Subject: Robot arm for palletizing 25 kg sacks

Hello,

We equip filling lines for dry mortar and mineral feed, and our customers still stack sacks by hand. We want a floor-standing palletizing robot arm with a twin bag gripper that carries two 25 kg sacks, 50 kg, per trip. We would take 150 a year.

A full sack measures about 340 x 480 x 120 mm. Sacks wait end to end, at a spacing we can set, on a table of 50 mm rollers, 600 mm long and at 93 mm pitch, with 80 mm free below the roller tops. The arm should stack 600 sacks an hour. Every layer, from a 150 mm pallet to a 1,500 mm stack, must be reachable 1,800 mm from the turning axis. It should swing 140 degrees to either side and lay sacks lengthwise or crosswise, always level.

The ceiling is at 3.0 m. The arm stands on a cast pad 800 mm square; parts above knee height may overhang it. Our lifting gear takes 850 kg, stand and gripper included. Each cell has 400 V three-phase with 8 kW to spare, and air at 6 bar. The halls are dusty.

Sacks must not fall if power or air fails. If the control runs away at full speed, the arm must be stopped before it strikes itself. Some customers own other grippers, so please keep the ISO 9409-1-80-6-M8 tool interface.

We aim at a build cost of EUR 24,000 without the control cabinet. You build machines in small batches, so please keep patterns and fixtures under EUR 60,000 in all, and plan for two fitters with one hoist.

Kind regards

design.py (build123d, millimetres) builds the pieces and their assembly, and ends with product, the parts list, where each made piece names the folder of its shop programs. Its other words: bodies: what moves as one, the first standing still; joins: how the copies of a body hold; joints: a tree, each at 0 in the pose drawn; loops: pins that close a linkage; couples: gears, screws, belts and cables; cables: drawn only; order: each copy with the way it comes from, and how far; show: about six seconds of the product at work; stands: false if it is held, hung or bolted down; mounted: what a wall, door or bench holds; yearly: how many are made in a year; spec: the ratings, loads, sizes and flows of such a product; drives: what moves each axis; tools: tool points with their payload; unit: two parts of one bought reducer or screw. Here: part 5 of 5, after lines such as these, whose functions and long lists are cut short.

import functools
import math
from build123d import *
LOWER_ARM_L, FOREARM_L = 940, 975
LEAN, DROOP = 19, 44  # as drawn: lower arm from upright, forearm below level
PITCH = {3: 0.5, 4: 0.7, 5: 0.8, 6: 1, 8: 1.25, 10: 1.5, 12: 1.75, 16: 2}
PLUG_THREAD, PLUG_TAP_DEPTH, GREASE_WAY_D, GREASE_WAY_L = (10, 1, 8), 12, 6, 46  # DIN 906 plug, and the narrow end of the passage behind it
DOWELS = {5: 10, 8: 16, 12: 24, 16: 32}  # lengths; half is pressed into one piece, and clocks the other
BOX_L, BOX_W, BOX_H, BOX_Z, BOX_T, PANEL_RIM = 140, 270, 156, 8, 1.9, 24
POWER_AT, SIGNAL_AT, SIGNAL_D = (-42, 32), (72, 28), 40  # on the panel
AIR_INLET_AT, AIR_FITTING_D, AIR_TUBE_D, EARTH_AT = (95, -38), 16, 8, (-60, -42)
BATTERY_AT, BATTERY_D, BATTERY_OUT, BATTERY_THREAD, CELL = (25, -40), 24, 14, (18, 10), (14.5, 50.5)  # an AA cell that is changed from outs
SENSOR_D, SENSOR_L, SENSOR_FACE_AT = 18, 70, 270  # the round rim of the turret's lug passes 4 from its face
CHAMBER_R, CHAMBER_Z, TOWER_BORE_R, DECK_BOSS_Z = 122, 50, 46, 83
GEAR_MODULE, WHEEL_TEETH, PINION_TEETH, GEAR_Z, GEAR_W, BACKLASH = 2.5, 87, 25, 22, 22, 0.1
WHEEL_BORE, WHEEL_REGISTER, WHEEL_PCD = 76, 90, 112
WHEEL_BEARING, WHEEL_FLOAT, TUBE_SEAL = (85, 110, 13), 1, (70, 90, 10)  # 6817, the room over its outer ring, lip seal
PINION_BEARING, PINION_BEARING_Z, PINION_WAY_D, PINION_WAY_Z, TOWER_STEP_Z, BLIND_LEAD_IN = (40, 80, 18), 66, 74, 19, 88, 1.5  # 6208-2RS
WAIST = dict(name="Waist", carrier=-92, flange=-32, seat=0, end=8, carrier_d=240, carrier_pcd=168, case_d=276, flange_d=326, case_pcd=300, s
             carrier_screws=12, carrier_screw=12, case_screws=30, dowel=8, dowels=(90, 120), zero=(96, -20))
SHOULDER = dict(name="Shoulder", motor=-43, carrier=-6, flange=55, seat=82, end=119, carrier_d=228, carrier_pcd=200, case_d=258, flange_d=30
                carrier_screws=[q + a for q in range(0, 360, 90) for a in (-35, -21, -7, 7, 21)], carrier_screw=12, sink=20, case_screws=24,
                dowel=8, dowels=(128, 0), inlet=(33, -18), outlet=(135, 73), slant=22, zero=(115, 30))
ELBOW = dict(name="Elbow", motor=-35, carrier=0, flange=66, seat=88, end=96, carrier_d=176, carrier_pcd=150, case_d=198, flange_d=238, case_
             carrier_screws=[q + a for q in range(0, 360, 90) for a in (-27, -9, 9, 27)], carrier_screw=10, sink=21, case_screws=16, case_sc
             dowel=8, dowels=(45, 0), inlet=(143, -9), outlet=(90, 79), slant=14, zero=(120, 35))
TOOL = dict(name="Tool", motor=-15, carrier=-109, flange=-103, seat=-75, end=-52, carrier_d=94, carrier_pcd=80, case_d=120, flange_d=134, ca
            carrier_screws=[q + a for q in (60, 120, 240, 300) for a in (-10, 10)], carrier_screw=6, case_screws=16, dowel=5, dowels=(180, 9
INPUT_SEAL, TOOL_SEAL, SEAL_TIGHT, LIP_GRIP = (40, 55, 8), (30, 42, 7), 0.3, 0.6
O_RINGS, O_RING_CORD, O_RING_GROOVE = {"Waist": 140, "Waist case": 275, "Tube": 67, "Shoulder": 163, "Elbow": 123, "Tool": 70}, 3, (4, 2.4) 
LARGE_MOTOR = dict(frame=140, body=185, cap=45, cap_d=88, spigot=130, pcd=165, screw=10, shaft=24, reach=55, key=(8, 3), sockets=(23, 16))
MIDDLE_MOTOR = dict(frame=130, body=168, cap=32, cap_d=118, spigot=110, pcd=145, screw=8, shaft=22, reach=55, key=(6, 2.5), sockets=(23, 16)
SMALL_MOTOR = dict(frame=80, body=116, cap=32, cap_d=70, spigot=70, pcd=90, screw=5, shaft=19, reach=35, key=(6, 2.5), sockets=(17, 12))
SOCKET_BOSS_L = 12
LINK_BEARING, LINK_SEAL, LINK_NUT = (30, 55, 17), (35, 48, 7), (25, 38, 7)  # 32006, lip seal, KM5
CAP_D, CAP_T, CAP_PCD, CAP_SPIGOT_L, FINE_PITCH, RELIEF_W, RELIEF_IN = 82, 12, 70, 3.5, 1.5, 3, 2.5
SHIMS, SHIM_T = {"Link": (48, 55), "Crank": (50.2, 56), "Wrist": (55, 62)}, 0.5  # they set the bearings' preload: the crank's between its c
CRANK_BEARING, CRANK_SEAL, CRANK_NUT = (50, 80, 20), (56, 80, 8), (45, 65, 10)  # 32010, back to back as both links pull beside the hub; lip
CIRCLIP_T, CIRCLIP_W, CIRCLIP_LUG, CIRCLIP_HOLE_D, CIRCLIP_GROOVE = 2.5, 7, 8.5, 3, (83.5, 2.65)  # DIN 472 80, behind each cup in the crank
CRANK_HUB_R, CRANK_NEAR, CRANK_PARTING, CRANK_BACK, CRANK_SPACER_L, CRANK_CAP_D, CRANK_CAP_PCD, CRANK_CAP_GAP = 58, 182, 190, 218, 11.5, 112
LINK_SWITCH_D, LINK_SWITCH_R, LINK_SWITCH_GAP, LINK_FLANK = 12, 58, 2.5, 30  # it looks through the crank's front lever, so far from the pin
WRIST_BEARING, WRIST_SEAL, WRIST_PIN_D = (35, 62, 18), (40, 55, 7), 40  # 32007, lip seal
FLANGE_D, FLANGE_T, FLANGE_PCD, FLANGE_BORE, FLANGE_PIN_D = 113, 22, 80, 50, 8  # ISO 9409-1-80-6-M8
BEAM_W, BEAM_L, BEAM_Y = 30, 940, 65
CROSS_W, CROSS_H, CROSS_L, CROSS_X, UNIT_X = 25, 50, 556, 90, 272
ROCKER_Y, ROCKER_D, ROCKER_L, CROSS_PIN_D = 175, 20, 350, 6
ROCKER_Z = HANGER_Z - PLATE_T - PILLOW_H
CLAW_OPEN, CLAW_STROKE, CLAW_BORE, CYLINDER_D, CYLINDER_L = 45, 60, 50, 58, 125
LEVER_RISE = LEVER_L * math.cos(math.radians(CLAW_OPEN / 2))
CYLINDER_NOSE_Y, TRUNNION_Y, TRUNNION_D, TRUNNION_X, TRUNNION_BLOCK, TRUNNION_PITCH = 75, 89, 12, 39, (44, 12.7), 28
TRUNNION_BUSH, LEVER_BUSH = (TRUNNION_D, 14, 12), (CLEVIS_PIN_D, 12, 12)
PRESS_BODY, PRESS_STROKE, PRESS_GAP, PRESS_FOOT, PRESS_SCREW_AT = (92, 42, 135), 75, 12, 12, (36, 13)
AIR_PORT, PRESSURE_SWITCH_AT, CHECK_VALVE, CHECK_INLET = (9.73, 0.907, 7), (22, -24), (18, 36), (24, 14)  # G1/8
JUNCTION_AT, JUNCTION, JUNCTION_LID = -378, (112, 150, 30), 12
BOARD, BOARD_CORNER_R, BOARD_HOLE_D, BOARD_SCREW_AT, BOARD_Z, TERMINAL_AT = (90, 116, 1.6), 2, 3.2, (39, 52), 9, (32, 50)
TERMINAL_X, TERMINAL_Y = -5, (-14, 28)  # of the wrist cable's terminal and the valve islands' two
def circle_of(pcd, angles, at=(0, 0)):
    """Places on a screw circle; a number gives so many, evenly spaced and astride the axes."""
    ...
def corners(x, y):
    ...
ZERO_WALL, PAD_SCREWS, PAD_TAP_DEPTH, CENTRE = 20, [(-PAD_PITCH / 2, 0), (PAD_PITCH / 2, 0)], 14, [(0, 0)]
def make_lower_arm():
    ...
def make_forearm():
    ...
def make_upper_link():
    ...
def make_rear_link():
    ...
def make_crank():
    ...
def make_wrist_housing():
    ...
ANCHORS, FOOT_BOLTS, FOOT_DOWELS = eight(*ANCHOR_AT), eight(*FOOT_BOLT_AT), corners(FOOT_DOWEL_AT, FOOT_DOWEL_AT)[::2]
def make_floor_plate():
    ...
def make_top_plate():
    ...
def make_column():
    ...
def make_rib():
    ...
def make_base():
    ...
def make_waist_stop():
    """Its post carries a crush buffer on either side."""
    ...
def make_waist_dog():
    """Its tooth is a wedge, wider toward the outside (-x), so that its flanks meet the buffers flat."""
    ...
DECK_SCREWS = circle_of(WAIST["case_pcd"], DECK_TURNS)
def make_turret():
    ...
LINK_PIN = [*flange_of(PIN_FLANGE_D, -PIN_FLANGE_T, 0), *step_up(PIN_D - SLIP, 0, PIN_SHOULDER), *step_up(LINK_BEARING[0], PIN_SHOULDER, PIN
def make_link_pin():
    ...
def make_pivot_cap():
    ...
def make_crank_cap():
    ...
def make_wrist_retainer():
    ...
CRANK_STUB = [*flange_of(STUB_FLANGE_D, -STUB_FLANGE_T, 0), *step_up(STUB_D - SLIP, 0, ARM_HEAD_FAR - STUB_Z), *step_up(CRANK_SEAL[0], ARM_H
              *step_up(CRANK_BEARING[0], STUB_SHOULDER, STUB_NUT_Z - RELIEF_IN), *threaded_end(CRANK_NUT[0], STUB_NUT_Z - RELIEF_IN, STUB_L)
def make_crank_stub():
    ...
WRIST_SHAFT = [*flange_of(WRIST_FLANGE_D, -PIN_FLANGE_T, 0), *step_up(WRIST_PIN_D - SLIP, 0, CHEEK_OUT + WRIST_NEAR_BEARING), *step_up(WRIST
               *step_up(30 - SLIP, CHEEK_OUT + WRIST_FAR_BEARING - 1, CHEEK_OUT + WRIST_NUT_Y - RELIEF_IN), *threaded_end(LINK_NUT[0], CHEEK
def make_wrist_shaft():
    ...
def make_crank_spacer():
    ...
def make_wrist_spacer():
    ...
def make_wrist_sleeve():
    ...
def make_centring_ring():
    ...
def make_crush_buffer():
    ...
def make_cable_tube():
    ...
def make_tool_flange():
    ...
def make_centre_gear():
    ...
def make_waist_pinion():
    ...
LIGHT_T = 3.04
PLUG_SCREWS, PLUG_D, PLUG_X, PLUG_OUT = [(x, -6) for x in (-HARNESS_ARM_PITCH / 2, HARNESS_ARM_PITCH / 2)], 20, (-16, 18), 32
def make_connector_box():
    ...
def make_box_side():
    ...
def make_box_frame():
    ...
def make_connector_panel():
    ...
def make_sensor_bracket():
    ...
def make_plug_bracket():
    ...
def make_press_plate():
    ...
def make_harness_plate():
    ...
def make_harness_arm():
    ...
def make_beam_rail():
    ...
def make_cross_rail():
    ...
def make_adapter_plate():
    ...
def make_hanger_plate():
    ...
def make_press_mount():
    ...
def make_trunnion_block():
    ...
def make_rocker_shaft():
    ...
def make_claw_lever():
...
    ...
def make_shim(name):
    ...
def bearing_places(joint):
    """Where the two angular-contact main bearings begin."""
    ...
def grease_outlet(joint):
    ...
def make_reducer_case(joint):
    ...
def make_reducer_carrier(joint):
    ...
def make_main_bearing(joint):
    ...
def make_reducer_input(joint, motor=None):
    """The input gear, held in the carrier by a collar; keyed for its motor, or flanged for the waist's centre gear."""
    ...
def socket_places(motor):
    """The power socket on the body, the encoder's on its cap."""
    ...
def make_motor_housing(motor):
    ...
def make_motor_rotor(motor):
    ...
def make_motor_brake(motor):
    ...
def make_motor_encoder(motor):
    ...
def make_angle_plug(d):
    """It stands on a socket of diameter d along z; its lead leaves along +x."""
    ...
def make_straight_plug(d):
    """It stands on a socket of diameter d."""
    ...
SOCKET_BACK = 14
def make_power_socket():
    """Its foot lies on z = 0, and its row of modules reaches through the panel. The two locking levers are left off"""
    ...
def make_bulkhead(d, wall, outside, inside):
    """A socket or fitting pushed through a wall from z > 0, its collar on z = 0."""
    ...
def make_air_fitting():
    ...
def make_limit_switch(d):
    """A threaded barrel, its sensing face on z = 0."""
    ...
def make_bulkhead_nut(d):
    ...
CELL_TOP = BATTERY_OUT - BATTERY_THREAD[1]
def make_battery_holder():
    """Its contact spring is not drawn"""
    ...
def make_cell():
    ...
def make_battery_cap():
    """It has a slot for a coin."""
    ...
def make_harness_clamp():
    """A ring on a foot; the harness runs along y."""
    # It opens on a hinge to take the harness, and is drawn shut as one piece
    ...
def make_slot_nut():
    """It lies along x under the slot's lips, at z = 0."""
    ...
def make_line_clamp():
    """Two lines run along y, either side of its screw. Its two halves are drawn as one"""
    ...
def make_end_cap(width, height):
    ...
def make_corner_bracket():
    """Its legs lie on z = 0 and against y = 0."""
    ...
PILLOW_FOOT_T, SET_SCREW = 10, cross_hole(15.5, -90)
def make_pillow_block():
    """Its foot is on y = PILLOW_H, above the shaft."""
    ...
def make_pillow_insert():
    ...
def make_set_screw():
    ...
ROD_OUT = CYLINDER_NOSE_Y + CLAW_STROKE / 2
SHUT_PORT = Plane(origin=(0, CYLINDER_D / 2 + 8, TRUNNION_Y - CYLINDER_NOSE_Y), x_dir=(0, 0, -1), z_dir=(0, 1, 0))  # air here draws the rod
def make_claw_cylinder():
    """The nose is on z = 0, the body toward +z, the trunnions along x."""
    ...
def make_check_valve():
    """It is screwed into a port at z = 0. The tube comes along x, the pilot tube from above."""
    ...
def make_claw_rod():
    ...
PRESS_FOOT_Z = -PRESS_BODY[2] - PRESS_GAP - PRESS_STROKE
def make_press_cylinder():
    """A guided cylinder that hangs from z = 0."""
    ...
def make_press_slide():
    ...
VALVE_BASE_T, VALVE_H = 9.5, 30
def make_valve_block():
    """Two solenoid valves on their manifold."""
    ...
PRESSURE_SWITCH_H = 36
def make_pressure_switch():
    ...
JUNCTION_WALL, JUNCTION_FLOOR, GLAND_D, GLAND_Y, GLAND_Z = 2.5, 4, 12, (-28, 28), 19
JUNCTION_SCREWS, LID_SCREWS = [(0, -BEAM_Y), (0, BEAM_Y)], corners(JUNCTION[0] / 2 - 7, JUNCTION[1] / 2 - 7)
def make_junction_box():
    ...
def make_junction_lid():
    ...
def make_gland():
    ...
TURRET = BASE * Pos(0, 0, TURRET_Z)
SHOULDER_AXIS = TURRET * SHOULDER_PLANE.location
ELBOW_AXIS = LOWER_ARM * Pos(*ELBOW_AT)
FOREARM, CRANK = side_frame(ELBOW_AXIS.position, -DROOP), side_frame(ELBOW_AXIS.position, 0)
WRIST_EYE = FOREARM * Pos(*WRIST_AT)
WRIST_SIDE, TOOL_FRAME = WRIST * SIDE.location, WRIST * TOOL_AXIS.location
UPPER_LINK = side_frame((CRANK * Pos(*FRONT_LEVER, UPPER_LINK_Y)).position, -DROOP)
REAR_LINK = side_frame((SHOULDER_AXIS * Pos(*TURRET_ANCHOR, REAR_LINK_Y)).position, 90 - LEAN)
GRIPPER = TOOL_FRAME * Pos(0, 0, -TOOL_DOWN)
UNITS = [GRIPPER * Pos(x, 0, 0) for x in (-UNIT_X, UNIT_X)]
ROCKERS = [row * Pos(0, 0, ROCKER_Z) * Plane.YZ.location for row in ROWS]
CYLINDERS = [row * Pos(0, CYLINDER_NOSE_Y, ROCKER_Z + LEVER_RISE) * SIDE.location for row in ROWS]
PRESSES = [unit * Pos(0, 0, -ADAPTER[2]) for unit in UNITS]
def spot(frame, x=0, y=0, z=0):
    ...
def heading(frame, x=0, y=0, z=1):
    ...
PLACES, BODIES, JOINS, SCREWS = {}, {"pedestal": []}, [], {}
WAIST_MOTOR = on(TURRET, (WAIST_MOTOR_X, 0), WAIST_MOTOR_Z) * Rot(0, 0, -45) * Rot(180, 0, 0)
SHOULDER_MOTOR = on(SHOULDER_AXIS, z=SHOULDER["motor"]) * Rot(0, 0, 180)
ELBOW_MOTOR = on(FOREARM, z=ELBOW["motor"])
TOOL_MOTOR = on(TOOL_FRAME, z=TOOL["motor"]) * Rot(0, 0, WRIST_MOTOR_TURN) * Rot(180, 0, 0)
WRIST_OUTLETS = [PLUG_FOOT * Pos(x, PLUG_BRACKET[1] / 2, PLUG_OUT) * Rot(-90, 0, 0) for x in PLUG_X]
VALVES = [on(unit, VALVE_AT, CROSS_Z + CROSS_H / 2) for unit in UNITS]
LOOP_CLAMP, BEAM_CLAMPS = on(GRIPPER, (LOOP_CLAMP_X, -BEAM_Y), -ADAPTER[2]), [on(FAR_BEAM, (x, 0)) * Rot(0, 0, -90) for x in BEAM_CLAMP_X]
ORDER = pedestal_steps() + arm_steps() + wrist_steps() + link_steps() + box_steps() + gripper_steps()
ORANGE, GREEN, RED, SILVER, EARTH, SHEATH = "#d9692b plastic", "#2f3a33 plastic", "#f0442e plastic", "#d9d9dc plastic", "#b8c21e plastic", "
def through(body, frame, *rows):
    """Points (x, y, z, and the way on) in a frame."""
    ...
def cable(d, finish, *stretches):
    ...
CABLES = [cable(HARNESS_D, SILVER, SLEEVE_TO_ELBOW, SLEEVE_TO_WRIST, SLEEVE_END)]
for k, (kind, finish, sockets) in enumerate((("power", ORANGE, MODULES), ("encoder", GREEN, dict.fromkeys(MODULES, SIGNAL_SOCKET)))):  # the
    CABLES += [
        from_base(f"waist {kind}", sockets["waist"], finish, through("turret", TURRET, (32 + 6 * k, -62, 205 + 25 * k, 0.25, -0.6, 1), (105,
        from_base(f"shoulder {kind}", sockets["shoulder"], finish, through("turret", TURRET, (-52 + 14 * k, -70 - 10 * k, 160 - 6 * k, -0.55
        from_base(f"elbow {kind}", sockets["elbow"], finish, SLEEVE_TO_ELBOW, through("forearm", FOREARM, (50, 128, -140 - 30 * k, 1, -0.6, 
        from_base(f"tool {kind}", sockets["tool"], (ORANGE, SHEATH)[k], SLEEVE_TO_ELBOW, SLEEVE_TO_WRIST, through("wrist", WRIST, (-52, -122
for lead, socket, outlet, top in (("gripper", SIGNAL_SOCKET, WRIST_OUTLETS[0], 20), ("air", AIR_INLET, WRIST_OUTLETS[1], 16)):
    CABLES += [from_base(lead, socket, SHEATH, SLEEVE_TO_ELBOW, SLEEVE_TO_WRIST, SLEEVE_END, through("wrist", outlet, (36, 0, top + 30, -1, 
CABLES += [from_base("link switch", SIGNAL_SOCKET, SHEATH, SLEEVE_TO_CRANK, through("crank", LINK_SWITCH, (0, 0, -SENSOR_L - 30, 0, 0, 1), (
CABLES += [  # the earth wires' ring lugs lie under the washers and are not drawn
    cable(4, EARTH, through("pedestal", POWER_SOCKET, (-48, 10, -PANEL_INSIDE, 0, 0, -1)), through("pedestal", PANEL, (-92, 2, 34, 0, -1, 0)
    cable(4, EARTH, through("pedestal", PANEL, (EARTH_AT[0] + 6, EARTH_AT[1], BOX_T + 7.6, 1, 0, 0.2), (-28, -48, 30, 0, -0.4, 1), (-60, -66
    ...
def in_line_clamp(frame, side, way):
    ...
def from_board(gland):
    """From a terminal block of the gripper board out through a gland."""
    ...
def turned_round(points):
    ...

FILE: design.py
TERMINAL_ASIDE = (TERMINAL_X, *(y - gland for y, gland in zip(TERMINAL_Y, GLAND_Y)))
CYLINDER_PORT_Z = ROCKER_Z + LEVER_RISE + CYLINDER_D / 2 + 4
CABLES += [  # from the wrist to their clamp the lead and the red tube are free for 630 and 740, in a loop over the beam; half a turn of the tool either way takes 500
    cable(7, SHEATH, through("wrist", WRIST_OUTLETS[0], (0, 0, -LIGHT_T - 40, 0, 0, -1)),
          through("gripper", GRIPPER, (-118, -124, 18, -1, 0.25, -0.25), (-258, -94, 16, -1, 0.4, 0), (-310, 0, 22, 0, 1, 0), (-250, 64, 18, 1, 0, 0), (-185, 0, 8, 0.1, -1, -0.25)), in_line_clamp(LOOP_CLAMP, -1, -1),
          through("gripper", GRIPPER, (-226, -112, 2, -1, -0.2, 0.1), (-345, -128, 7, -1, 0, 0)), turned_round(from_board(0))),
    cable(6, SHEATH, from_board(1), through("gripper", GRIPPER, (-220, -36, 8, 1, -0.1, 0), (-146, -58, 14, 0.6, -1, 0), (-137, -100, 0, 0, -1, -0.5)), through("gripper", VALVES[0], (45, 15.75, 20, 0, -1, 0))),
    cable(6, SHEATH, from_board(2), through("gripper", GRIPPER, (-180, 78, 4, 1, 0.3, -0.2)), *(in_line_clamp(place, 1, 1) for place in BEAM_CLAMPS),
          through("gripper", GRIPPER, (190, 88, 0, 1, -0.1, 0.2), (330, 40, 12, 1, -0.8, 0), (407, -80, -4, 0, -1, -0.1)), through("gripper", VALVES[1], (45, 15.75, 20, 0, -1, 0))),
    cable(AIR_TUBE_D, RED, through("wrist", WRIST_OUTLETS[1], (0, 0, -LIGHT_T - 16, 0, 0, -1)),
          through("gripper", GRIPPER, (-100, -128, 2, -1, 0.1, -0.6), (-190, -118, -14, -1, 0, 0), (-295, -112, 20, -0.7, 0.4, 0.6), (-350, -50, 60, -0.1, 1, 0), (-290, 12, 42, 1, 0.3, -0.3), (-200, 14, 22, 1, -0.3, -0.3)),
          in_line_clamp(LOOP_CLAMP, 1, -1), through("gripper", VALVES[0], (22, 32, VALVE_BASE_T / 2, 0, -1, -0.2))),
    cable(AIR_TUBE_D, RED, through("gripper", VALVES[0], (35, 22, VALVE_BASE_T / 2, 1, 0, 0)), through("gripper", GRIPPER, (-112, -104, -48, 0, 1, -0.2), (-152, 30, -50, -0.15, 1, 0), (-146, 74, -49, 0.7, 1, 0.1)), *(in_line_clamp(place, -1, 1) for place in BEAM_CLAMPS),
          through("gripper", GRIPPER, (185, 100, -6, 1, 0, 0.3), (320, 50, 10, 1, -0.9, 0), (384, -60, 0, 0, -1, -0.2)), through("gripper", VALVES[1], (22, 32, VALVE_BASE_T / 2, 0, -1, -0.2)))]
for n, unit in enumerate(UNITS):  # two air tubes and the reed switches' lead from each valve island to each of its cylinders
    near, far, port = f"cylinder {2 * n + 1}", f"cylinder {2 * n + 2}", ROCKER_Y + TRUNNION_Y
    for k, (d, finish) in enumerate(((6, SHEATH), (6, SHEATH), (3, "grey plastic"))):
        end = ((0, port - CHECK_INLET[0], CYLINDER_PORT_Z + 4 + CHECK_INLET[1], 0, 1, 0), (5.3, port + CYLINDER_L - 30.3, CYLINDER_PORT_Z, -1, 1, 0), (19, port + 45, CYLINDER_PORT_Z - 14, -1, 1, -1))[k]
        beside = [(14 + 6 * k, port - 4, CYLINDER_PORT_Z + 2, 0, 1, 0)] * (k > 0)
        CABLES += [cable(d, finish, through("gripper", VALVES[n], (-35, (-14, -21, -28)[k], VALVE_BASE_T / 2, -1, 0, 0)), through(near, unit, *((x, -y, z, u, -v, w) for x, y, z, u, v, w in [*beside, end]))),
                   cable(d, finish, through("gripper", VALVES[n], (7 * k - 31, 32, VALVE_BASE_T / 2, 0, 1, 0.2)), through("gripper", unit, *((53 + 7 * k, y, -7, 0, 1, 0) for y in (-76, 76))), through(far, unit, *beside, end)),
                   cable(d, finish, through("gripper", VALVES[n], (-35, 14 + 7 * k, VALVE_BASE_T / 2, -1, 0, 0)), through("gripper", unit, (24 + 7 * k, -92, -56 - 8 * k, 0, 1, -0.3), (24 + 7 * k, -PRESS_BODY[1] / 2, (-60, -120, -90)[k], 0, 1, 0)))]
    CABLES += [cable(3, SHEATH, through("gripper", VALVES[n], (*PRESSURE_SWITCH_AT, VALVE_BASE_T + PRESSURE_SWITCH_H, 0, 0, 1), (36, -18, 58, 1, 0.5, 0), (48, -8, VALVE_H, 0, 0, -1)))]
for n, cylinder in enumerate(CYLINDERS):  # air that opens a claw also lifts its check valve
    top = CYLINDER_D / 2 + 8
    CABLES += [cable(4, SHEATH, through(f"cylinder {n + 1}", cylinder, (0, top, CYLINDER_L - 11, 0, 1, 0), (0, top + CHECK_VALVE[1] + 18, CYLINDER_L / 2 - 10, 0, 0.1, -1), (0, top + CHECK_VALVE[1], SHUT_PORT.origin.Z, 0, -1, 0)))]


def placed(name, piece):
    return [place * piece for place in PLACES[name]]


if __name__ == "__main__":
    assembly = Compound(children=[
        *placed("Floor plate", make_floor_plate()),  # Floor plate
        *placed("Column", make_column()),  # Column
        *placed("Rib", make_rib()),  # Rib
        *placed("Top plate", make_top_plate()),  # Top plate
        *placed("Anchor stud", make_anchor_stud()),  # Anchor stud
        *placed("Washer M16", make_washer(16)),  # Washer M16
        *placed("Anchor nut", make_nut(16)),  # Anchor nut
        *placed("Base", make_base()),  # Base
        *placed("Tube grommet", make_tube_grommet()),  # Tube grommet
        *placed("Lifting eye", make_lifting_eye()),  # Lifting eye
        *placed("Waist stop", make_waist_stop()),  # Waist stop
        *placed("Tube O-ring", make_o_ring("Tube")),  # Tube O-ring
        *placed("Cable tube", make_cable_tube()),  # Cable tube
        *placed("Waist reducer case", make_reducer_case(WAIST)),  # Waist reducer case
        *placed("Waist reducer carrier", make_reducer_carrier(WAIST)),  # Waist reducer carrier
        *placed("Waist main bearing", make_main_bearing(WAIST)),  # Waist main bearing
        *placed("Waist input gear", make_reducer_input(WAIST)),  # Waist input gear
        *placed("Waist O-ring", make_o_ring("Waist")),  # Waist O-ring
        *placed("Waist case O-ring", make_o_ring("Waist case")),  # Waist case O-ring
        *placed("Centre gear", make_centre_gear()),  # Centre gear
        *placed("Centre bearing inner ring", make_ball_ring(WHEEL_BEARING, False)),  # Centre bearing inner ring
        *placed("Centre bearing outer ring", make_ball_ring(WHEEL_BEARING, True)),  # Centre bearing outer ring
        *placed("Turret", make_turret()),  # Turret
        *placed("Tube seal", make_lip_seal(TUBE_SEAL)),  # Tube seal
        *placed("Waist dog", make_waist_dog()),  # Waist dog
        *placed("Grease plug", make_grease_plug()),  # Grease plug
        *placed("Flush plug", make_flush_plug()),  # Flush plug
        *placed("Harness clamp", make_harness_clamp()),  # Harness clamp
        *placed("Main motor", make_motor_housing(MIDDLE_MOTOR)),  # Main motor
        *placed("Main brake", make_motor_brake(MIDDLE_MOTOR)),  # Main brake
        *placed("Main encoder", make_motor_encoder(MIDDLE_MOTOR)),  # Main encoder
        *placed("Main rotor", make_motor_rotor(MIDDLE_MOTOR)),  # Main rotor
        *placed("Waist pinion", make_waist_pinion()),  # Waist pinion
        *placed("Pinion bearing inner ring", make_ball_ring(PINION_BEARING, False)),  # Pinion bearing inner ring
        *placed("Pinion bearing outer ring", make_ball_ring(PINION_BEARING, True)),  # Pinion bearing outer ring
        *placed("Power plug", make_angle_plug(MIDDLE_MOTOR["sockets"][0])),  # Power plug
        *placed("Encoder plug", make_angle_plug(MIDDLE_MOTOR["sockets"][1])),  # Encoder plug
        *placed("Crush buffer", make_crush_buffer()),  # Crush buffer
        *placed("Stop pad", make_stop_pad()),  # Stop pad
        *placed("Rating plate", make_rating_plate()),  # Rating plate
        *placed("Diamond pin 5", make_diamond_pin(5)),  # Diamond pin 5
        *placed("Diamond pin 8", make_diamond_pin(8)),  # Diamond pin 8
        *placed("Diamond pin 12", make_diamond_pin(12)),  # Diamond pin 12
        *placed("Dowel 12", make_dowel(12, DOWELS[12])),  # Dowel 12
        *placed("Dowel 16", make_dowel(16, DOWELS[16])),  # Dowel 16
        *placed("Hardened washer M10", make_washer(10)),  # Hardened washer M10
        *placed("Lower arm", make_lower_arm()),  # Lower arm
        *placed("Crank stub", make_crank_stub()),  # Crank stub
        *placed("Shoulder reducer case", make_reducer_case(SHOULDER)),  # Shoulder reducer case
        *placed("Shoulder reducer carrier", make_reducer_carrier(SHOULDER)),  # Shoulder reducer carrier
        *placed("Shoulder main bearing", make_main_bearing(SHOULDER)),  # Shoulder main bearing
        *placed("Shoulder input gear", make_reducer_input(SHOULDER, LARGE_MOTOR)),  # Shoulder input gear
        *placed("Shoulder O-ring", make_o_ring("Shoulder")),  # Shoulder O-ring
        *placed("Elbow reducer case", make_reducer_case(ELBOW)),  # Elbow reducer case
        *placed("Elbow reducer carrier", make_reducer_carrier(ELBOW)),  # Elbow reducer carrier
        *placed("Elbow main bearing", make_main_bearing(ELBOW)),  # Elbow main bearing
        *placed("Elbow input gear", make_reducer_input(ELBOW, MIDDLE_MOTOR)),  # Elbow input gear
        *placed("Elbow O-ring", make_o_ring("Elbow")),  # Elbow O-ring
        *placed("Harness plate", make_harness_plate()),  # Harness plate
        *placed("Input seal", make_lip_seal(INPUT_SEAL)),  # Input seal
        *placed("Shoulder motor", make_motor_housing(LARGE_MOTOR)),  # Shoulder motor
        *placed("Shoulder brake", make_motor_brake(LARGE_MOTOR)),  # Shoulder brake
        *placed("Shoulder encoder", make_motor_encoder(LARGE_MOTOR)),  # Shoulder encoder
        *placed("Shoulder rotor", make_motor_rotor(LARGE_MOTOR)),  # Shoulder rotor
        *placed("Forearm", make_forearm()),  # Forearm
        *placed("Wrist seal", make_lip_seal(WRIST_SEAL)),  # Wrist seal
        *placed("Wrist bearing cone", make_cone(WRIST_BEARING)),  # Wrist bearing cone
        *placed("Wrist bearing cup", make_cup(WRIST_BEARING)),  # Wrist bearing cup
        *placed("Wrist spacer", make_wrist_spacer()),  # Wrist spacer
        *placed("Wrist shim", make_shim("Wrist")),  # Wrist shim
        *placed("Wrist retainer", make_wrist_retainer()),  # Wrist retainer
        *placed("Wrist housing", make_wrist_housing()),  # Wrist housing
        *placed("Tool reducer case", make_reducer_case(TOOL)),  # Tool reducer case
        *placed("Tool reducer carrier", make_reducer_carrier(TOOL)),  # Tool reducer carrier
        *placed("Tool main bearing", make_main_bearing(TOOL)),  # Tool main bearing
        *placed("Tool input gear", make_reducer_input(TOOL, SMALL_MOTOR)),  # Tool input gear
        *placed("Tool O-ring", make_o_ring("Tool")),  # Tool O-ring
        *placed("Tool flange", make_tool_flange()),  # Tool flange
        *placed("Tool seal", make_lip_seal(TOOL_SEAL)),  # Tool seal
        *placed("Tool motor", make_motor_housing(SMALL_MOTOR)),  # Tool motor
        *placed("Tool brake", make_motor_brake(SMALL_MOTOR)),  # Tool brake
        *placed("Tool encoder", make_motor_encoder(SMALL_MOTOR)),  # Tool encoder
        *placed("Tool rotor", make_motor_rotor(SMALL_MOTOR)),  # Tool rotor
        *placed("Straight plug", make_straight_plug(SMALL_MOTOR["sockets"][0])),  # Straight plug
        *placed("Straight encoder plug", make_straight_plug(SMALL_MOTOR["sockets"][1])),  # Straight encoder plug
        *placed("Link pin", make_link_pin()),  # Link pin
        *placed("Wrist shaft", make_wrist_shaft()),  # Wrist shaft
        *placed("Wrist sleeve", make_wrist_sleeve()),  # Wrist sleeve
        *placed("Lock nut M25", make_lock_nut(LINK_NUT)),  # Lock nut M25
        *placed("Support ring M25", make_support_ring(LINK_NUT)),  # Support ring M25
        *placed("Tab washer M25", make_tab_washer(LINK_NUT)),  # Tab washer M25
        *placed("Pivot cap", make_pivot_cap()),  # Pivot cap
        *placed("Harness arm", make_harness_arm()),  # Harness arm
        *placed("Plug bracket", make_plug_bracket()),  # Plug bracket
        *placed("Gripper socket", make_bulkhead(PLUG_D, LIGHT_T, 20, 40)),  # Gripper socket
        *placed("Bulkhead nut M20", make_bulkhead_nut(20)),  # Bulkhead nut M20

        *placed("Air fitting", make_air_fitting()),  # Air fitting
        *placed("Bulkhead nut M16", make_bulkhead_nut(16)),  # Bulkhead nut M16
        *placed("Rear link", make_rear_link()),  # Rear link
        *placed("Link seal", make_lip_seal(LINK_SEAL)),  # Link seal
        *placed("Link bearing cone", make_cone(LINK_BEARING)),  # Link bearing cone
        *placed("Link bearing cup", make_cup(LINK_BEARING)),  # Link bearing cup
        *placed("Link shim", make_shim("Link")),  # Link shim
        *placed("Crank", make_crank()),  # Crank
        *placed("Crank circlip", make_circlip()),  # Crank circlip
        *placed("Crank seal", make_lip_seal(CRANK_SEAL)),  # Crank seal
        *placed("Crank bearing cone", make_cone(CRANK_BEARING)),  # Crank bearing cone
        *placed("Crank bearing cup", make_cup(CRANK_BEARING)),  # Crank bearing cup
        *placed("Crank spacer", make_crank_spacer()),  # Crank spacer
        *placed("Lock nut M45", make_lock_nut(CRANK_NUT)),  # Lock nut M45
        *placed("Support ring M45", make_support_ring(CRANK_NUT)),  # Support ring M45
        *placed("Tab washer M45", make_tab_washer(CRANK_NUT)),  # Tab washer M45
        *placed("Crank shim", make_shim("Crank")),  # Crank shim
        *placed("Crank cap", make_crank_cap()),  # Crank cap
        *placed("Link limit switch", make_limit_switch(LINK_SWITCH_D)),  # Link limit switch
        *placed("Switch nut", make_bulkhead_nut(LINK_SWITCH_D)),  # Switch nut
        *placed("Upper link", make_upper_link()),  # Upper link
        *placed("Connector panel", make_connector_panel()),  # Connector panel
        *placed("Clinch nut", make_clinch_nut()),  # Clinch nut
        *placed("Earth stud", make_earth_stud()),  # Earth stud
        *placed("Washer M6", make_washer(6)),  # Washer M6
        *placed("Nut M6", make_nut(6)),  # Nut M6
        *placed("Power socket", make_power_socket()),  # Power socket
        *placed("Bulkhead nut M24", make_bulkhead_nut(24)),  # Bulkhead nut M24
        *placed("Bulkhead nut M40", make_bulkhead_nut(40)),  # Bulkhead nut M40
        *placed("Signal socket", make_bulkhead(SIGNAL_D, BOX_T, 26, SOCKET_BACK)),  # Signal socket
        *placed("Battery holder", make_battery_holder()),  # Battery holder
        *placed("Encoder battery", make_cell()),  # Encoder battery
        *placed("Battery cap", make_battery_cap()),  # Battery cap
        *placed("Connector box", make_connector_box()),  # Connector box
        *placed("Box side", make_box_side()),  # Box side
        *placed("Box frame", make_box_frame()),  # Box frame
        *placed("Panel gasket", make_panel_gasket()),  # Panel gasket
        *placed("Cable entry plate", make_cable_entry_plate()),  # Cable entry plate
        *placed("Sensor bracket", make_sensor_bracket()),  # Sensor bracket
        *placed("Waist limit switch", make_limit_switch(SENSOR_D)),  # Waist limit switch
        *placed("Bulkhead nut M18", make_bulkhead_nut(18)),  # Bulkhead nut M18
        *placed("Grommet", make_grommet(8, BOX_T, 5)),  # Grommet
        *placed("Adapter plate", make_adapter_plate()),  # Adapter plate
        *placed("Beam rail", make_beam_rail()),  # Beam rail
        *placed("Slot nut", make_slot_nut()),  # Slot nut
        *placed("Line clamp", make_line_clamp()),  # Line clamp
        *placed("Cross rail", make_cross_rail()),  # Cross rail
        *placed("Corner bracket", make_corner_bracket()),  # Corner bracket
        *placed("Press mount", make_press_mount()),  # Press mount
        *placed("Press cylinder", make_press_cylinder()),  # Press cylinder
        *placed("Press cylinder slide", make_press_slide()),  # Press cylinder slide
        *placed("Hanger plate", make_hanger_plate()),  # Hanger plate
        *placed("Claw cylinder", make_claw_cylinder()),  # Claw cylinder
        *placed("Claw cylinder rod", make_claw_rod()),  # Claw cylinder rod
        *placed("Trunnion block", make_trunnion_block()),  # Trunnion block
        *placed("Trunnion bush", make_bush(TRUNNION_BUSH)),  # Trunnion bush
        *placed("Rocker shaft", make_rocker_shaft()),  # Rocker shaft
        *placed("Claw lever", make_claw_lever()),  # Claw lever
        *placed("Lever bush", make_bush(LEVER_BUSH)),  # Lever bush
        *placed("Cross pin", make_cross_pin()),  # Cross pin
        *placed("Pillow block", make_pillow_block()),  # Pillow block
        *placed("Pillow block insert", make_pillow_insert()),  # Pillow block insert
        *placed("Set screw", make_set_screw()),  # Set screw
        *placed("Swing arm", make_swing_arm()),  # Swing arm
        *placed("Tine bar", make_tine_bar()),  # Tine bar
        *placed("Tine", make_tine()),  # Tine
        *placed("Nut M8", make_nut(8)),  # Nut M8
        *placed("Clevis pin", make_clevis_pin()),  # Clevis pin
        *placed("Clip", make_clip()),  # Clip
        *placed("Press plate", make_press_plate()),  # Press plate
        *placed("Button screw with thread lock", make_button_screw(6, 12)),  # Button screw with thread lock
        *placed("Valve block", make_valve_block()),  # Valve block
        *placed("Pilot check valve", make_check_valve()),  # Pilot check valve
        *placed("Pressure switch", make_pressure_switch()),  # Pressure switch
        *placed("Junction box", make_junction_box()),  # Junction box
        *placed("Sealing washer", make_sealing_washer()),  # Sealing washer
        *placed("Cable gland", make_gland()),  # Cable gland
        *placed("Bulkhead nut M12", make_bulkhead_nut(12)),  # Bulkhead nut M12
        *placed("Gripper board", make_gripper_board()),  # Gripper board
        *placed("Junction box lid", make_junction_lid()),  # Junction box lid
        *placed("Beam end cap", make_end_cap(BEAM_W, BEAM_W)),  # Beam end cap
        *placed("Cross end cap", make_end_cap(CROSS_W, CROSS_H)),  # Cross end cap
        *placed("Centring ring", make_centring_ring()),  # Centring ring
        *placed("Flange dowel", make_dowel(FLANGE_PIN_D, 24)),  # Flange dowel
        *placed("Screw M3x8", make_cap_screw(3, 8)),  # Screw M3x8
        *placed("Screw M4x8 with thread lock", make_cap_screw(4, 8)),  # Screw M4x8 with thread lock
        *placed("Screw M4x12 with thread lock", make_cap_screw(4, 12)),  # Screw M4x12 with thread lock
        *placed("Screw M4x16", make_cap_screw(4, 16)),  # Screw M4x16
        *placed("Screw M5x12 with thread lock", make_cap_screw(5, 12)),  # Screw M5x12 with thread lock
        *placed("Screw M5x16 with thread lock", make_cap_screw(5, 16)),  # Screw M5x16 with thread lock
        *placed("Screw M5x20 with thread lock", make_cap_screw(5, 20)),  # Screw M5x20 with thread lock
        *placed("Screw M5x25 class 12.9 with thread lock", make_cap_screw(5, 25)),  # Screw M5x25 class 12.9 with thread lock
        *placed("Screw M5x25 with thread lock", make_cap_screw(5, 25)),  # Screw M5x25 with thread lock
        *placed("Screw M6x10 with thread lock", make_cap_screw(6, 10)),  # Screw M6x10 with thread lock
        *placed("Screw M6x12", make_cap_screw(6, 12)),  # Screw M6x12
        *placed("Screw M6x12 with thread lock", make_cap_screw(6, 12)),  # Screw M6x12 with thread lock
        *placed("Screw M6x16 with thread lock", make_cap_screw(6, 16)),  # Screw M6x16 with thread lock
        *placed("Screw M6x20", make_cap_screw(6, 20)),  # Screw M6x20
        *placed("Screw M6x20 class 12.9 with thread lock", make_cap_screw(6, 20)),  # Screw M6x20 class 12.9 with thread lock
        *placed("Screw M6x20 with thread lock", make_cap_screw(6, 20)),  # Screw M6x20 with thread lock
        *placed("Screw M6x30 with thread lock", make_cap_screw(6, 30)),  # Screw M6x30 with thread lock
        *placed("Screw M8x25 with thread lock", make_cap_screw(8, 25)),  # Screw M8x25 with thread lock
        *placed("Screw M8x30 with thread lock", make_cap_screw(8, 30)),  # Screw M8x30 with thread lock
        *placed("Screw M8x70 with thread lock", make_cap_screw(8, 70)),  # Screw M8x70 with thread lock
        *placed("Screw M10x30 class 12.9 with thread lock", make_cap_screw(10, 30)),  # Screw M10x30 class 12.9 with thread lock
        *placed("Screw M10x30 with thread lock", make_cap_screw(10, 30)),  # Screw M10x30 with thread lock
        *placed("Screw M10x40 class 12.9 with thread lock", make_cap_screw(10, 40)),  # Screw M10x40 class 12.9 with thread lock
        *placed("Screw M10x45 class 12.9 with thread lock", make_cap_screw(10, 45)),  # Screw M10x45 class 12.9 with thread lock
        *placed("Screw M12x30 class 12.9 with thread lock", make_cap_screw(12, 30)),  # Screw M12x30 class 12.9 with thread lock
        *placed("Screw M12x45 class 12.9 with thread lock", make_cap_screw(12, 45)),  # Screw M12x45 class 12.9 with thread lock
        *placed("Screw M12x50 class 12.9 with thread lock", make_cap_screw(12, 50)),  # Screw M12x50 class 12.9 with thread lock
        *placed("Screw M12x90 class 12.9 with thread lock", make_cap_screw(12, 90)),  # Screw M12x90 class 12.9 with thread lock
        *placed("Screw M16x55 with thread lock", make_cap_screw(16, 55)),  # Screw M16x55 with thread lock
    ])

# ================================================================ the product
YELLOW, WHITE, BLACK = "#f5a100 paint", "#e9e6df paint", "black paint"


def made(folder, material, finish, **more):
    return {"folder": folder, "material": material, "finish": finish, **more}


def bought(name, finish, material, grams, threads=(), **more):
    return {"bought": name, "finish": finish, "material": material, "grams": grams, **({"threads": list(threads)} if threads else {}), **more}


def threads(d, places, start, end, male=False, pitch=None, plane=Plane.XY):
    return [{"male": male, "d": d, "pitch": pitch or PITCH[d], "from": spot(plane.location, *at, start), "to": spot(plane.location, *at, end)} for at in places]


def nut_thread(profile):
    (r, start), end = profile[-3], profile[-1][1]
    return threads(2 * r, [(0, 0)], start, end, True, FINE_PITCH)


def reducer_pieces(name, joint, unit, grams, finish):
    carrier = threads(joint["carrier_screw"], circle_of(joint["carrier_pcd"], joint["carrier_screws"]), joint["carrier"], bearing_places(joint)[0] - 3)
    case = threads(12, DECK_SCREWS, joint["seat"], joint["flange"]) if joint is WAIST else threads(PLUG_THREAD[0], CENTRE, 0, -PLUG_TAP_DEPTH, pitch=PLUG_THREAD[1], plane=grease_outlet(joint))
    gear = threads(6, circle_of(WHEEL_PCD, 6), GEAR_Z, joint["end"] - 2)
    return {f"{name} reducer case": bought(unit, finish, "steel", grams[0], case), f"{name} reducer carrier": bought(unit, "steel", "steel", grams[1], carrier),
            f"{name} main bearing": bought(unit, "steel", "steel", grams[2]), f"{name} input gear": bought(unit, "steel", "steel", grams[3], gear * (joint is WAIST))}


def motor_pieces(kind, motor, unit, grams):
    shaft = threads(6 if motor is SMALL_MOTOR else 8, [(0, 0)], motor["reach"], motor["reach"] - 20)
    sockets = [t for d, z in zip(motor["sockets"], socket_places(motor)) for t in threads(d, [(0, z)], motor["frame"] / 2 + SOCKET_BOSS_L, motor["frame"] / 2, True, 1, Plane.YZ)]
    return {f"{kind} motor": bought(unit, BLACK, "aluminium", grams[0], sockets), f"{kind} rotor": bought(unit, "steel", "steel", grams[1], shaft),
            f"{kind} brake": bought(unit, "blackened steel", "steel", grams[2]), f"{kind} encoder": bought(unit, "grey plastic", "aluminium", grams[3])}


def bearing_pieces(name, unit, grams):
    return {f"{name} cone": bought(unit, "steel", "steel", round(0.65 * grams)), f"{name} cup": bought(unit, "steel", "steel", round(0.35 * grams))}


def seal(size, grams):
    return bought("radial lip seal {} x {} x {} NBR".format(*size), "black rubber", "rubber NBR", grams)


def bulkhead_pieces(name, unit, d, length, finish, grams, inner_thread=()):
    pitch = 1 if d in (AIR_FITTING_D, SENSOR_D) else FINE_PITCH
    return {name: bought(unit, finish, "brass", grams, [*threads(d, [(0, 0)], 0, -length, True, pitch), *inner_thread]), **bulkhead_nut(d, pitch)}


def bulkhead_nut(d, pitch):
    return {f"Bulkhead nut M{d}": bought(f"bulkhead nut M{d} x {pitch}", "nickel", "brass", round((0.47 if d > GLAND_D else 0.25) * d), threads(d, [(0, 0)], 0, 4, pitch=pitch))}


COUPLING_NUTS = {d: threads(d, CENTRE, 0, SOCKET_BOSS_L - 2, pitch=1) for d in (*MIDDLE_MOTOR["sockets"], *SMALL_MOTOR["sockets"])}  # each is drawn as one with its plug
AIR_STUD = threads(AIR_PORT[0], CENTRE, 0, -AIR_PORT[2], True, AIR_PORT[1])
CLAW_UNIT = "air cylinder with front trunnions and rod clevis, bore 50, stroke 60, 6 bar, with speed controls and two reed switches"
PRESS_UNIT = "guided air cylinder, bore 25, stroke 75, 6 bar, with speed controls and two reed switches"
HOLDER_UNIT = "sealed panel-mount holder for one AA cell, with fuse and blocking diode"
BOX_UNIT = "junction box ABS 112 x 150 x 42 IP65"
PIECES = {
    "Floor plate": made("floor_plate", "mild steel S235", WHITE), "Top plate": made("top_plate", "mild steel S235", WHITE),
    "Column": made("column", "mild steel S235", WHITE), "Rib": made("rib", "mild steel S235", WHITE),
    "Base": made("base", "cast iron", YELLOW), "Turret": made("turret", "cast iron", YELLOW),
    "Lower arm": made("lower_arm", "aluminium A356", YELLOW), "Forearm": made("forearm", "aluminium A356", YELLOW), "Wrist housing": made("wrist_housing", "aluminium A356", YELLOW),
    "Crank": made("crank", "ductile iron", YELLOW), "Rear link": made("rear_link", "ductile iron", YELLOW), "Upper link": made("upper_link", "ductile iron", YELLOW),
    "Link pin": made("link_pin", "alloy steel 42CrMo4", YELLOW, threads=nut_thread(LINK_PIN)), "Wrist shaft": made("wrist_shaft", "alloy steel 42CrMo4", YELLOW, threads=nut_thread(WRIST_SHAFT)),
    "Crank stub": made("crank_stub", "alloy steel 42CrMo4", "blackened steel", threads=nut_thread(CRANK_STUB)),
    "Pivot cap": made("pivot_cap", "aluminium 6061-T6", YELLOW), "Crank cap": made("crank_cap", "aluminium 6061-T6", YELLOW), "Wrist retainer": made("wrist_retainer", "aluminium 6061-T6", YELLOW),
    "Crank spacer": made("crank_spacer", "steel C45", "blackened steel"), "Wrist spacer": made("wrist_spacer", "steel C45", "blackened steel"), "Wrist sleeve": made("wrist_sleeve", "steel C45", "blackened steel"),
    "Cable tube": made("cable_tube", "steel C45", "blackened steel"), "Tool flange": made("tool_flange", "steel C45", "blackened steel"), "Centring ring": made("centring_ring", "steel C45", "blackened steel"),
    "Centre gear": made("centre_gear", "case-hardening steel 16MnCr5", "steel"), "Waist pinion": made("waist_pinion", "case-hardening steel 16MnCr5", "steel"),
    "Waist stop": made("waist_stop", "steel C45", "blackened steel"), "Waist dog": made("waist_dog", "steel C45", "blackened steel"), "Crush buffer": made("crush_buffer", "mild steel S235", "blackened steel"),
    "Connector box": made("connector_box", "steel DC01", YELLOW), "Connector panel": made("connector_panel", "steel DC01", YELLOW), "Sensor bracket": made("sensor_bracket", "steel DC01", YELLOW),
    "Box side": made("box_side", "steel DC01", YELLOW), "Box frame": made("box_frame", "steel DC01", YELLOW),
    "Harness plate": made("harness_plate", "mild steel S235", BLACK), "Harness arm": made("harness_arm", "mild steel S235", BLACK), "Plug bracket": made("plug_bracket", "steel DC01", BLACK),
    "Adapter plate": made("adapter_plate", "aluminium 6061-T6", "aluminium"), "Hanger plate": made("hanger_plate", "aluminium 6061-T6", "aluminium"), "Press mount": made("press_mount", "aluminium 6061-T6", "aluminium"),
    "Beam rail": made("beam_rail", "aluminium 6063-T6", "aluminium"), "Cross rail": made("cross_rail", "aluminium 6063-T6", "aluminium"),
    "Trunnion block": made("trunnion_block", "aluminium 6061-T6", "aluminium"), "Claw lever": made("claw_lever", "aluminium 6061-T6", "aluminium"), "Swing arm": made("swing_arm", "aluminium 6061-T6", "aluminium"),
    "Rocker shaft": made("rocker_shaft", "steel C45", "blackened steel"), "Tine bar": made("tine_bar", "aluminium 6061-T6", "aluminium"), "Tine": made("tine", "structural steel S355", "#e4e1b9 paint"),
    "Press plate": made("press_plate", "aluminium 5052-H32", "aluminium"), "Gripper board": made("gripper_board", "FR4", "green plastic"),
    **reducer_pieces("Waist", WAIST, "hollow cycloidal reducer 34.5:1, 1960 N m, with angular-contact main bearings", (14000, 23000, 1100, 2900), "steel"),
    **reducer_pieces("Shoulder", SHOULDER, "cycloidal reducer 160:1, 3400 N m, with angular-contact main bearings", (15500, 25500, 1000, 1000), YELLOW),
    **reducer_pieces("Elbow", ELBOW, "cycloidal reducer 130:1, 1600 N m, with angular-contact main bearings", (7500, 12500, 750, 800), YELLOW),
    **reducer_pieces("Tool", TOOL, "cycloidal reducer 80:1, 245 N m, with angular-contact main bearings", (1600, 1900, 100, 200), YELLOW),
    **motor_pieces("Shoulder", LARGE_MOTOR, "AC servo motor 400 V 5.5 kW 26 N m 2000 rpm, 24 V brake 35 N m, absolute encoder", (11900, 5600, 800, 250)),
    **motor_pieces("Main", MIDDLE_MOTOR, "AC servo motor 400 V 3 kW 14.3 N m 2000 rpm, 24 V brake 20 N m, absolute encoder", (8500, 4000, 700, 250)),
    **motor_pieces("Tool", SMALL_MOTOR, "AC servo motor 400 V 0.75 kW 2.4 N m 3000 rpm, 24 V brake 3.2 N m, absolute encoder", (1900, 950, 330, 100)),
    **bearing_pieces("Link bearing", "tapered roller bearing 32006", 170), **bearing_pieces("Crank bearing", "tapered roller bearing 32010", 370), **bearing_pieces("Wrist bearing", "tapered roller bearing 32007", 220),
    "Centre bearing inner ring": bought("ball bearing 6817", "steel", "steel", 130), "Centre bearing outer ring": bought("ball bearing 6817", "steel", "steel", 140),
    "Pinion bearing inner ring": bought("sealed ball bearing 6208-2RS", "steel", "steel", 170), "Pinion bearing outer ring": bought("sealed ball bearing 6208-2RS", "steel", "steel", 200),
    "Link seal": seal(LINK_SEAL, 9), "Crank seal": seal(CRANK_SEAL, 25), "Wrist seal": seal(WRIST_SEAL, 10), "Tube seal": seal(TUBE_SEAL, 35), "Input seal": seal(INPUT_SEAL, 14), "Tool seal": seal(TOOL_SEAL, 8),
    **{f"{name} O-ring": {"bought": f"ORING {d}x{O_RING_CORD}"} for name, d in O_RINGS.items()},
    **{f"{name} shim": bought("shim ring {} x {}, chosen from 0.1 to 1 thick to set the preload".format(*SHIMS[name]), "steel", "steel", grams) for name, grams in (("Link", 2), ("Crank", 1.8), ("Wrist", 2.5))},
    "Crank circlip": bought(f"circlip for bores DIN 472 {CRANK_BEARING[1]} x {CIRCLIP_T}", "blackened steel", "spring steel", 22),
    "Lock nut M25": bought("slotted lock nut KM5 M25 x 1.5", "steel", "steel", 28, threads(25, CENTRE, 0, LINK_NUT[2], pitch=FINE_PITCH)),
    "Lock nut M45": bought("slotted lock nut KM9 M45 x 1.5", "steel", "steel", 120, threads(45, CENTRE, 0, CRANK_NUT[2], pitch=FINE_PITCH)),
    "Tab washer M25": bought("tab washer MB5", "steel", "steel", 3.5), "Support ring M25": bought("support ring DIN 988 S 25 x 35 x 2", "blackened steel", "spring steel", 7),
    "Tab washer M45": bought("tab washer MB9", "steel", "steel", 12), "Support ring M45": bought("support ring DIN 988 S 45 x 55 x 3", "blackened steel", "spring steel", 18),
    **{f"Dowel {d}": {"bought": f"ISO2338 {d}x{DOWELS[d]}"} for d in (12, 16)},
    **{f"Diamond pin {d}": bought(f"diamond locating pin {d} x {DOWELS[d]}, hardened, shank m6", "steel", "steel", grams) for d, grams in ((5, 1.2), (8, 5), (12, 17))},
    "Hardened washer M10": {"bought": "ISO7089 M10"},  # 300 HV
    "Anchor stud": bought("floor anchor M16", "zinc steel", "steel", 70, threads(16, CENTRE, 0, 46, True)), "Washer M16": {"bought": "ISO7089 M16"}, "Anchor nut": {"bought": "ISO4032 M16"}, "Nut M8": {"bought": "ISO4032 M8"},
    "Lifting eye": bought("lifting eye bolt DIN 580 M12", "zinc steel", "steel", 180, threads(12, CENTRE, 0, -20.5, True)),
    "Stop pad": bought("stop pad 44 x 30 x 30, polyurethane 95 Shore A bonded to a steel back", "black rubber", "TPU", 70),
    "Panel gasket": bought("self-adhesive closed-cell EPDM foam strip 10 x 5, joined to a ring", "black rubber", "foam", 6),
    "Rating plate": bought("self-adhesive rating plate 44 x 40", "aluminium", "aluminium", 4),
    "Grease plug": bought("screw plug M10 with collar and sealing ring", "zinc steel", "steel", 9, threads(10, CENTRE, 0, -10, True)),
    "Flush plug": bought("screw plug DIN 906 M10 x 1, with thread sealant", "zinc steel", "steel", 4, threads(10, CENTRE, 0, -PLUG_THREAD[2], True, PLUG_THREAD[1])),
    "Power plug": bought("keyed circular motor plug M23 with coupling nut, angled, 6 poles, 630 V 30 A", "nickel", "zinc", 150, COUPLING_NUTS[23]),
    "Encoder plug": bought("keyed circular encoder plug M16 with coupling nut, angled, 9 poles", "nickel", "zinc", 90, COUPLING_NUTS[16]),
    "Straight plug": bought("keyed circular motor plug M17 with coupling nut, straight, 6 poles, 630 V 10 A", "nickel", "zinc", 60, COUPLING_NUTS[17]),
    "Straight encoder plug": bought("keyed circular encoder plug M12 with coupling nut, straight, 8 poles", "nickel", "zinc", 35, COUPLING_NUTS[12]),
    "Power socket": bought("keyed heavy-duty socket, size 24B bulkhead housing with gasket; four modules of 3 poles 690 V 40 A, one of 12 poles for the brakes, earth", "grey paint", "aluminium", 380),
    **bulkhead_pieces("Signal socket", "keyed circular socket with sealing ring, 61 poles, 24 V 5 A", SIGNAL_D, 14, "nickel", 200),
    **bulkhead_pieces("Air fitting", "bulkhead push-in fitting M16 x 1 for 8 mm tube", AIR_FITTING_D, 15, "nickel", 35), **bulkhead_nut(GLAND_D, FINE_PITCH),
    **bulkhead_pieces("Gripper socket", "keyed circular socket with plug, 19 poles, 24 V 5 A", PLUG_D, 15, "nickel", 70),
    **bulkhead_pieces("Waist limit switch", "inductive limit switch M18 x 1, 24 V, 8 mm, normally closed", SENSOR_D, SENSOR_L - 8, "nickel", 60),
    "Link limit switch": bought("inductive limit switch M12 x 1, 24 V, 4 mm, flush, normally closed", "nickel", "brass", 30, threads(LINK_SWITCH_D, CENTRE, 0, 8 - SENSOR_L, True, 1)),
    "Switch nut": bought("thin lock nut M12 x 1", "nickel", "brass", 3, threads(LINK_SWITCH_D, CENTRE, 0, 4, pitch=1)),
    "Clinch nut": {"bought": "CLINCH M4"}, "Earth stud": {"bought": "STUD M6x18"}, "Nut M6": {"bought": "ISO4032 M6"}, "Washer M6": {"bought": "ISO7089 M6"},
    "Cable entry plate": bought("split cable entry grommet plate for a 112 x 36 cut-out, with strain relief", "black rubber", "rubber EPDM", 60),
    **bulkhead_pieces("Battery holder", HOLDER_UNIT, BATTERY_D, 14, "nickel", 70, threads(BATTERY_THREAD[0], CENTRE, BATTERY_OUT, CELL_TOP - 2, pitch=1)),
    "Battery cap": bought("screw cap with O-ring for " + HOLDER_UNIT, "nickel", "brass", 35, threads(BATTERY_THREAD[0], CENTRE, 0, -BATTERY_THREAD[1], True, 1)),
    "Encoder battery": bought("primary cell ER14505, 3.6 V 2.4 Ah", "grey plastic", "steel", 18),
    "Line clamp": bought("twin line clamp with rubber insert, for 6 to 8", "black plastic", "PP", 9),
    "Harness clamp": bought("hinged conduit clamp 32", "zinc steel", "zinc", 90), "Slot nut": bought("slot nut M6", "zinc steel", "steel", 5, threads(6, CENTRE, 0, -4.4)),
    "Beam end cap": bought("profile end cap 30 x 30", "black plastic", "PA6", 4), "Cross end cap": bought("profile end cap 25 x 50", "black plastic", "PA6", 6),
    "Corner bracket": bought("die-cast corner bracket 29 x 29", "aluminium", "aluminium", 20),
    "Pillow block": bought("pillow block ball bearing KP004", "zinc steel", "zinc", 120), "Set screw": {"bought": "ISO4026 M5x6"},
    "Pillow block insert": bought("pillow block ball bearing KP004", "steel", "steel", 90, threads(5, CENTRE, 17, ROCKER_D / 2, plane=SET_SCREW)),
    "Cross pin": bought("slotted spring pin ISO 8752 6 x 40", "blackened steel", "spring steel", 5), "Clevis pin": bought("clevis pin 10 x 30 with head and groove", "zinc steel", "steel", 21),
    "Trunnion bush": bought("wrapped bronze bush 12 x 14 x 12", "bronze", "phosphor bronze", 4), "Lever bush": bought("wrapped bronze bush 10 x 12 x 12", "bronze", "phosphor bronze", 3.5),
    "Button screw with thread lock": {"bought": "ISO7380 M6x12", "finish": "zinc steel"}, "Sealing washer": bought("bonded sealing washer M6", "zinc steel", "steel", 0.4), "Clip": {"bought": "DIN6799 8"},
    "Grommet": bought("cable grommet 8 x 5", "black rubber", "rubber EPDM", 0.3), "Tube grommet": bought("cable grommet for 60 mm tube", "black rubber", "rubber EPDM", 13),
    "Flange dowel": {"bought": "ISO2338 8x24"},
    "Claw cylinder": bought(CLAW_UNIT, "aluminium", "aluminium", 520, threads(AIR_PORT[0], CENTRE, 0, -AIR_PORT[2] - 2, pitch=AIR_PORT[1], plane=SHUT_PORT)), "Claw cylinder rod": bought(CLAW_UNIT, "steel", "steel", 380),
    "Press cylinder": bought(PRESS_UNIT, "aluminium", "aluminium", 950, threads(6, corners(*PRESS_SCREW_AT), 0, -15)),
    "Press cylinder slide": bought(PRESS_UNIT, "steel", "steel", 520, threads(6, corners(*PRESS_SCREW_AT), PRESS_FOOT_Z - PRESS_FOOT, PRESS_FOOT_Z)),
    "Valve block": bought("valve island, two 5/2 double solenoid valves 24 V 2 W, with silencers and terminals for six reed switches", "dark grey plastic", "aluminium", 420,
                          threads(AIR_PORT[0], [PRESSURE_SWITCH_AT], VALVE_BASE_T, VALVE_BASE_T - AIR_PORT[2] - 1, pitch=AIR_PORT[1])),
    "Pilot check valve": bought("pilot-operated check valve G1/8 with swivel for 6 mm tube and hand release, 10 bar", "nickel", "brass", 45, AIR_STUD),
    "Pressure switch": bought("pressure switch G1/8, 24 V 0.5 A, opens under 4 bar", "nickel", "brass", 35, AIR_STUD),
    "Junction box": bought(BOX_UNIT, "#d8d2c4 plastic", "ABS", 150, threads(4, LID_SCREWS, JUNCTION[2], JUNCTION[2] - 14) + threads(3, corners(*BOARD_SCREW_AT), BOARD_Z, 1.5)),
    "Junction box lid": bought("lid for " + BOX_UNIT, "#d8d2c4 plastic", "ABS", 65),
    "Cable gland": bought("cable gland M12 x 1.5 with sealing ring, for 3.5 to 7", "white plastic", "PA6", 5, threads(GLAND_D, CENTRE, 0, -8, True, FINE_PITCH)),
    **{name: {"bought": f"ISO4762 M{size}x{length}", "finish": "blackened steel" if size == 16 else "zinc steel"} for name, (size, length) in sorted(SCREWS.items())},
}


def hinge(name, parent, child, frame, z=0, way=1, **more):
    return {"name": name, "type": "hinge", "on": parent, "moves": child, "at": spot(frame, z=z), "axis": heading(frame, z=way), **more}


def loop(first, second, frame, z=0):
    return {"between": [first, second], "at": spot(frame, z=z), "axis": heading(frame)}


# The four ranges are the controller's, and so is a limit on shoulder plus elbow, from -64 to 55, which keeps the second parallelogram from folding.
# Three degrees beyond, the waist opens its limit switch, and 9 degrees later it meets a crush buffer. One to three degrees beyond, the shoulder ahead meets a crush buffer too; they are renewed after a crash; the shoulder behind, the elbow and the raised parallelogram meet
# polyurethane pads, and the lowered parallelogram opens a limit switch.
JOINTS = [
    hinge("waist", "pedestal", "turret", TURRET, -40, range=[-150, 150]),
    hinge("shoulder", "turret", "lower arm", SHOULDER_AXIS, 45, -1, range=[-35 - LEAN, 80 - LEAN], after={"elbow": -8, "tool": 90}),
    hinge("elbow", "lower arm", "forearm", ELBOW_AXIS, 50, -1, range=[-79, 40], after={"shoulder": 15, "tool": 90}),
    hinge("crank", "lower arm", "crank", CRANK, CRANK_NEAR + 34), hinge("rear link", "turret", "rear link", REAR_LINK),
    hinge("wrist", "forearm", "wrist", WRIST_EYE), hinge("upper link", "crank", "upper link", UPPER_LINK),
    hinge("tool", "wrist", "gripper", TOOL_FRAME, -80, range=[-180, 180]),
    hinge("centre gear", "turret", "centre gear", TURRET, CHAMBER_Z), hinge("waist rotor", "turret", "waist rotor", WAIST_MOTOR, -10, -1),
    hinge("shoulder rotor", "turret", "shoulder rotor", SHOULDER_MOTOR, -10), hinge("elbow rotor", "forearm", "elbow rotor", ELBOW_MOTOR, -10), hinge("tool rotor", "wrist", "tool rotor", TOOL_MOTOR, -10),
]
LOOPS = [loop("rear link", "crank", REAR_LINK * Pos(LOWER_ARM_L, 0, 0)), loop("upper link", "wrist", UPPER_LINK * Pos(FOREARM_L, 0, 0))]
DRIVES = [
    {"joint": "waist", "by": ["Main motor-1", "Main rotor-1"], "rated": 1350, "peak": 3400, "speed": 100, "brake": True},
    {"joint": "shoulder", "by": ["Shoulder motor-1", "Shoulder rotor-1"], "rated": 3300, "peak": 8000, "speed": 75, "brake": True},
    {"joint": "elbow", "by": ["Main motor-2", "Main rotor-2"], "rated": 1450, "peak": 3600, "speed": 90, "brake": True},
    {"joint": "tool", "by": ["Tool motor-1", "Tool rotor-1"], "rated": 150, "peak": 400, "speed": 220, "brake": True},
]

for k, (rocker, cylinder) in enumerate(zip(ROCKERS, CYLINDERS), 1):
    JOINTS += [hinge(f"claw {k}", "gripper", f"claw {k}", rocker), hinge(f"cylinder {k}", "gripper", f"cylinder {k}", cylinder * Pos(0, 0, TRUNNION_Y - CYLINDER_NOSE_Y) * Plane.YZ.location),
               {**hinge(f"claw stroke {k}", f"cylinder {k}", f"rod {k}", cylinder, 10, range=[0, CLAW_STROKE]), "type": "slide"}]
    LOOPS += [loop(f"rod {k}", f"claw {k}", cylinder * Pos(0, 0, -ROD_OUT) * Plane.YZ.location)]
    DRIVES += [{"joint": f"claw stroke {k}", "by": [f"Claw cylinder-{k}", f"Claw cylinder rod-{k}"], "rated": 950, "peak": 1050, "speed": 150}]
for k, press in enumerate(PRESSES, 1):
    JOINTS += [{**hinge(f"press {k}", "gripper", f"press {k}", press, -125, range=[0, PRESS_STROKE]), "type": "slide"}]
    DRIVES += [{"joint": f"press {k}", "by": [f"Press cylinder-{k}", f"Press cylinder slide-{k}"], "rated": 200, "peak": 225, "speed": 250}]


def claws(stroke, lift):
    return {**{f"claw stroke {k}": stroke for k in (1, 2, 3, 4)}, "press 1": lift, "press 2": lift}


product = {
    "name": "Four-axis palletizing robot arm with twin bag gripper",
    "yearly": 150,
    "pieces": PIECES,
    "bodies": BODIES,
    "joins": JOINS,
    "joints": JOINTS,
    "loops": LOOPS,
    "couples": [
        {"follows": "centre gear", "drive": "waist", "ratio": 34.5, "between": ["Waist input gear-1", "Waist reducer carrier-1"], "unit": True},
        {"follows": "waist rotor", "drive": "centre gear", "ratio": -WHEEL_TEETH / PINION_TEETH, "between": ["Waist pinion-1", "Centre gear-1"]},
        {"follows": "shoulder rotor", "drive": "shoulder", "ratio": 160, "between": ["Shoulder input gear-1", "Shoulder reducer case-1"], "unit": True},
        {"follows": "elbow rotor", "drive": "elbow", "ratio": -130, "between": ["Elbow input gear-1", "Elbow reducer carrier-1"], "unit": True},
        {"follows": "tool rotor", "drive": "tool", "ratio": -80, "between": ["Tool input gear-1", "Tool reducer carrier-1"], "unit": True},
    ],
    "drives": DRIVES,
    "tools": [{"on": "Tool flange-1", "at": spot(GRIPPER), "payload_kg": 50}],  # two sacks of 25 kg; they hang in the claws, below this point
    # Supply, from the cabinet (left out; 400 V three-phase, 10 kVA, with the fuses of every rail and the stop button) to the sockets and the air inlet on the base:
    #   400 V servo power, 30 A peak at the shoulder: four servo drives -> one cable, which plugs in one way only -> a module each in the power socket -> an orange lead -> its motor's power plug (2.5 mm2 shoulder, 1.5 mm2 waist and elbow, 0.75 mm2 tool).
    #   24 V brakes, 4 A: the cabinet's brake relays -> the power socket -> a pair in each orange lead -> the brake in each motor.
    #   Earth: the power socket -> stud on the panel -> a screw of its own in the base; and a core of each orange lead -> its motor and the casting that holds it.
    #   5 V encoders, 0.5 A: each drive's encoder input -> signal socket -> a screened lead -> each motor's encoder plug, which fits no power socket; the 3.6 V cell in the panel keeps their counts.
    #   24 V I/O, 2 A: the cabinet's I/O board -> signal socket -> the limit switches of waist and upper link (in the stop circuit, which takes the torque off within 90 ms through the drives' torque-off inputs, opens their contactors and drops the brakes),
    #     and -> wrist socket -> gripper board (fuse, freewheel diodes) -> both valve islands -> the reed switches of the six cylinders; each island reports shut, open and up.
    #     Its pressure switch lies in series with the switches that report shut, so the controller stops when the air fails.
    #   Air, 6 bar: fitting on the panel -> fitting on the wrist -> red tubes -> one valve island after the other -> two tubes to each cylinder.
    #     The valves keep their place without current, and a pilot check valve in each claw cylinder's port locks the air in, so neither a stop nor a lost tube drops the sacks.
    "cables": CABLES,
    "order": ORDER,
    "show": [
        {"move": {"shoulder": 22, "elbow": -12, **claws(0, PRESS_STROKE)}, "seconds": 1},
        {"move": claws(CLAW_STROKE, 40), "seconds": 0.6},
        {"move": {"shoulder": -10, "elbow": -20}, "seconds": 1},
        {"move": {"waist": 100, "tool": -90, "shoulder": 10, "elbow": -45}, "seconds": 1.3},
        {"move": {"shoulder": 48, "elbow": -52}, "seconds": 0.9},
        {"move": claws(0, 0), "seconds": 0.5},
        {"move": {"waist": 0, "tool": 0, "shoulder": 0, "elbow": 0}, "seconds": 1.4},
    ],
    "stands": False,
    # The anchors are set in the concrete, and their nuts draw the floor plate down on it.
    "mounted": ["Floor plate-1", *(f"Anchor stud-{k + 1}" for k in range(len(ANCHORS)))],
    "spec": {"grams": 770000, "volts": 400, "watts": 8000},
}
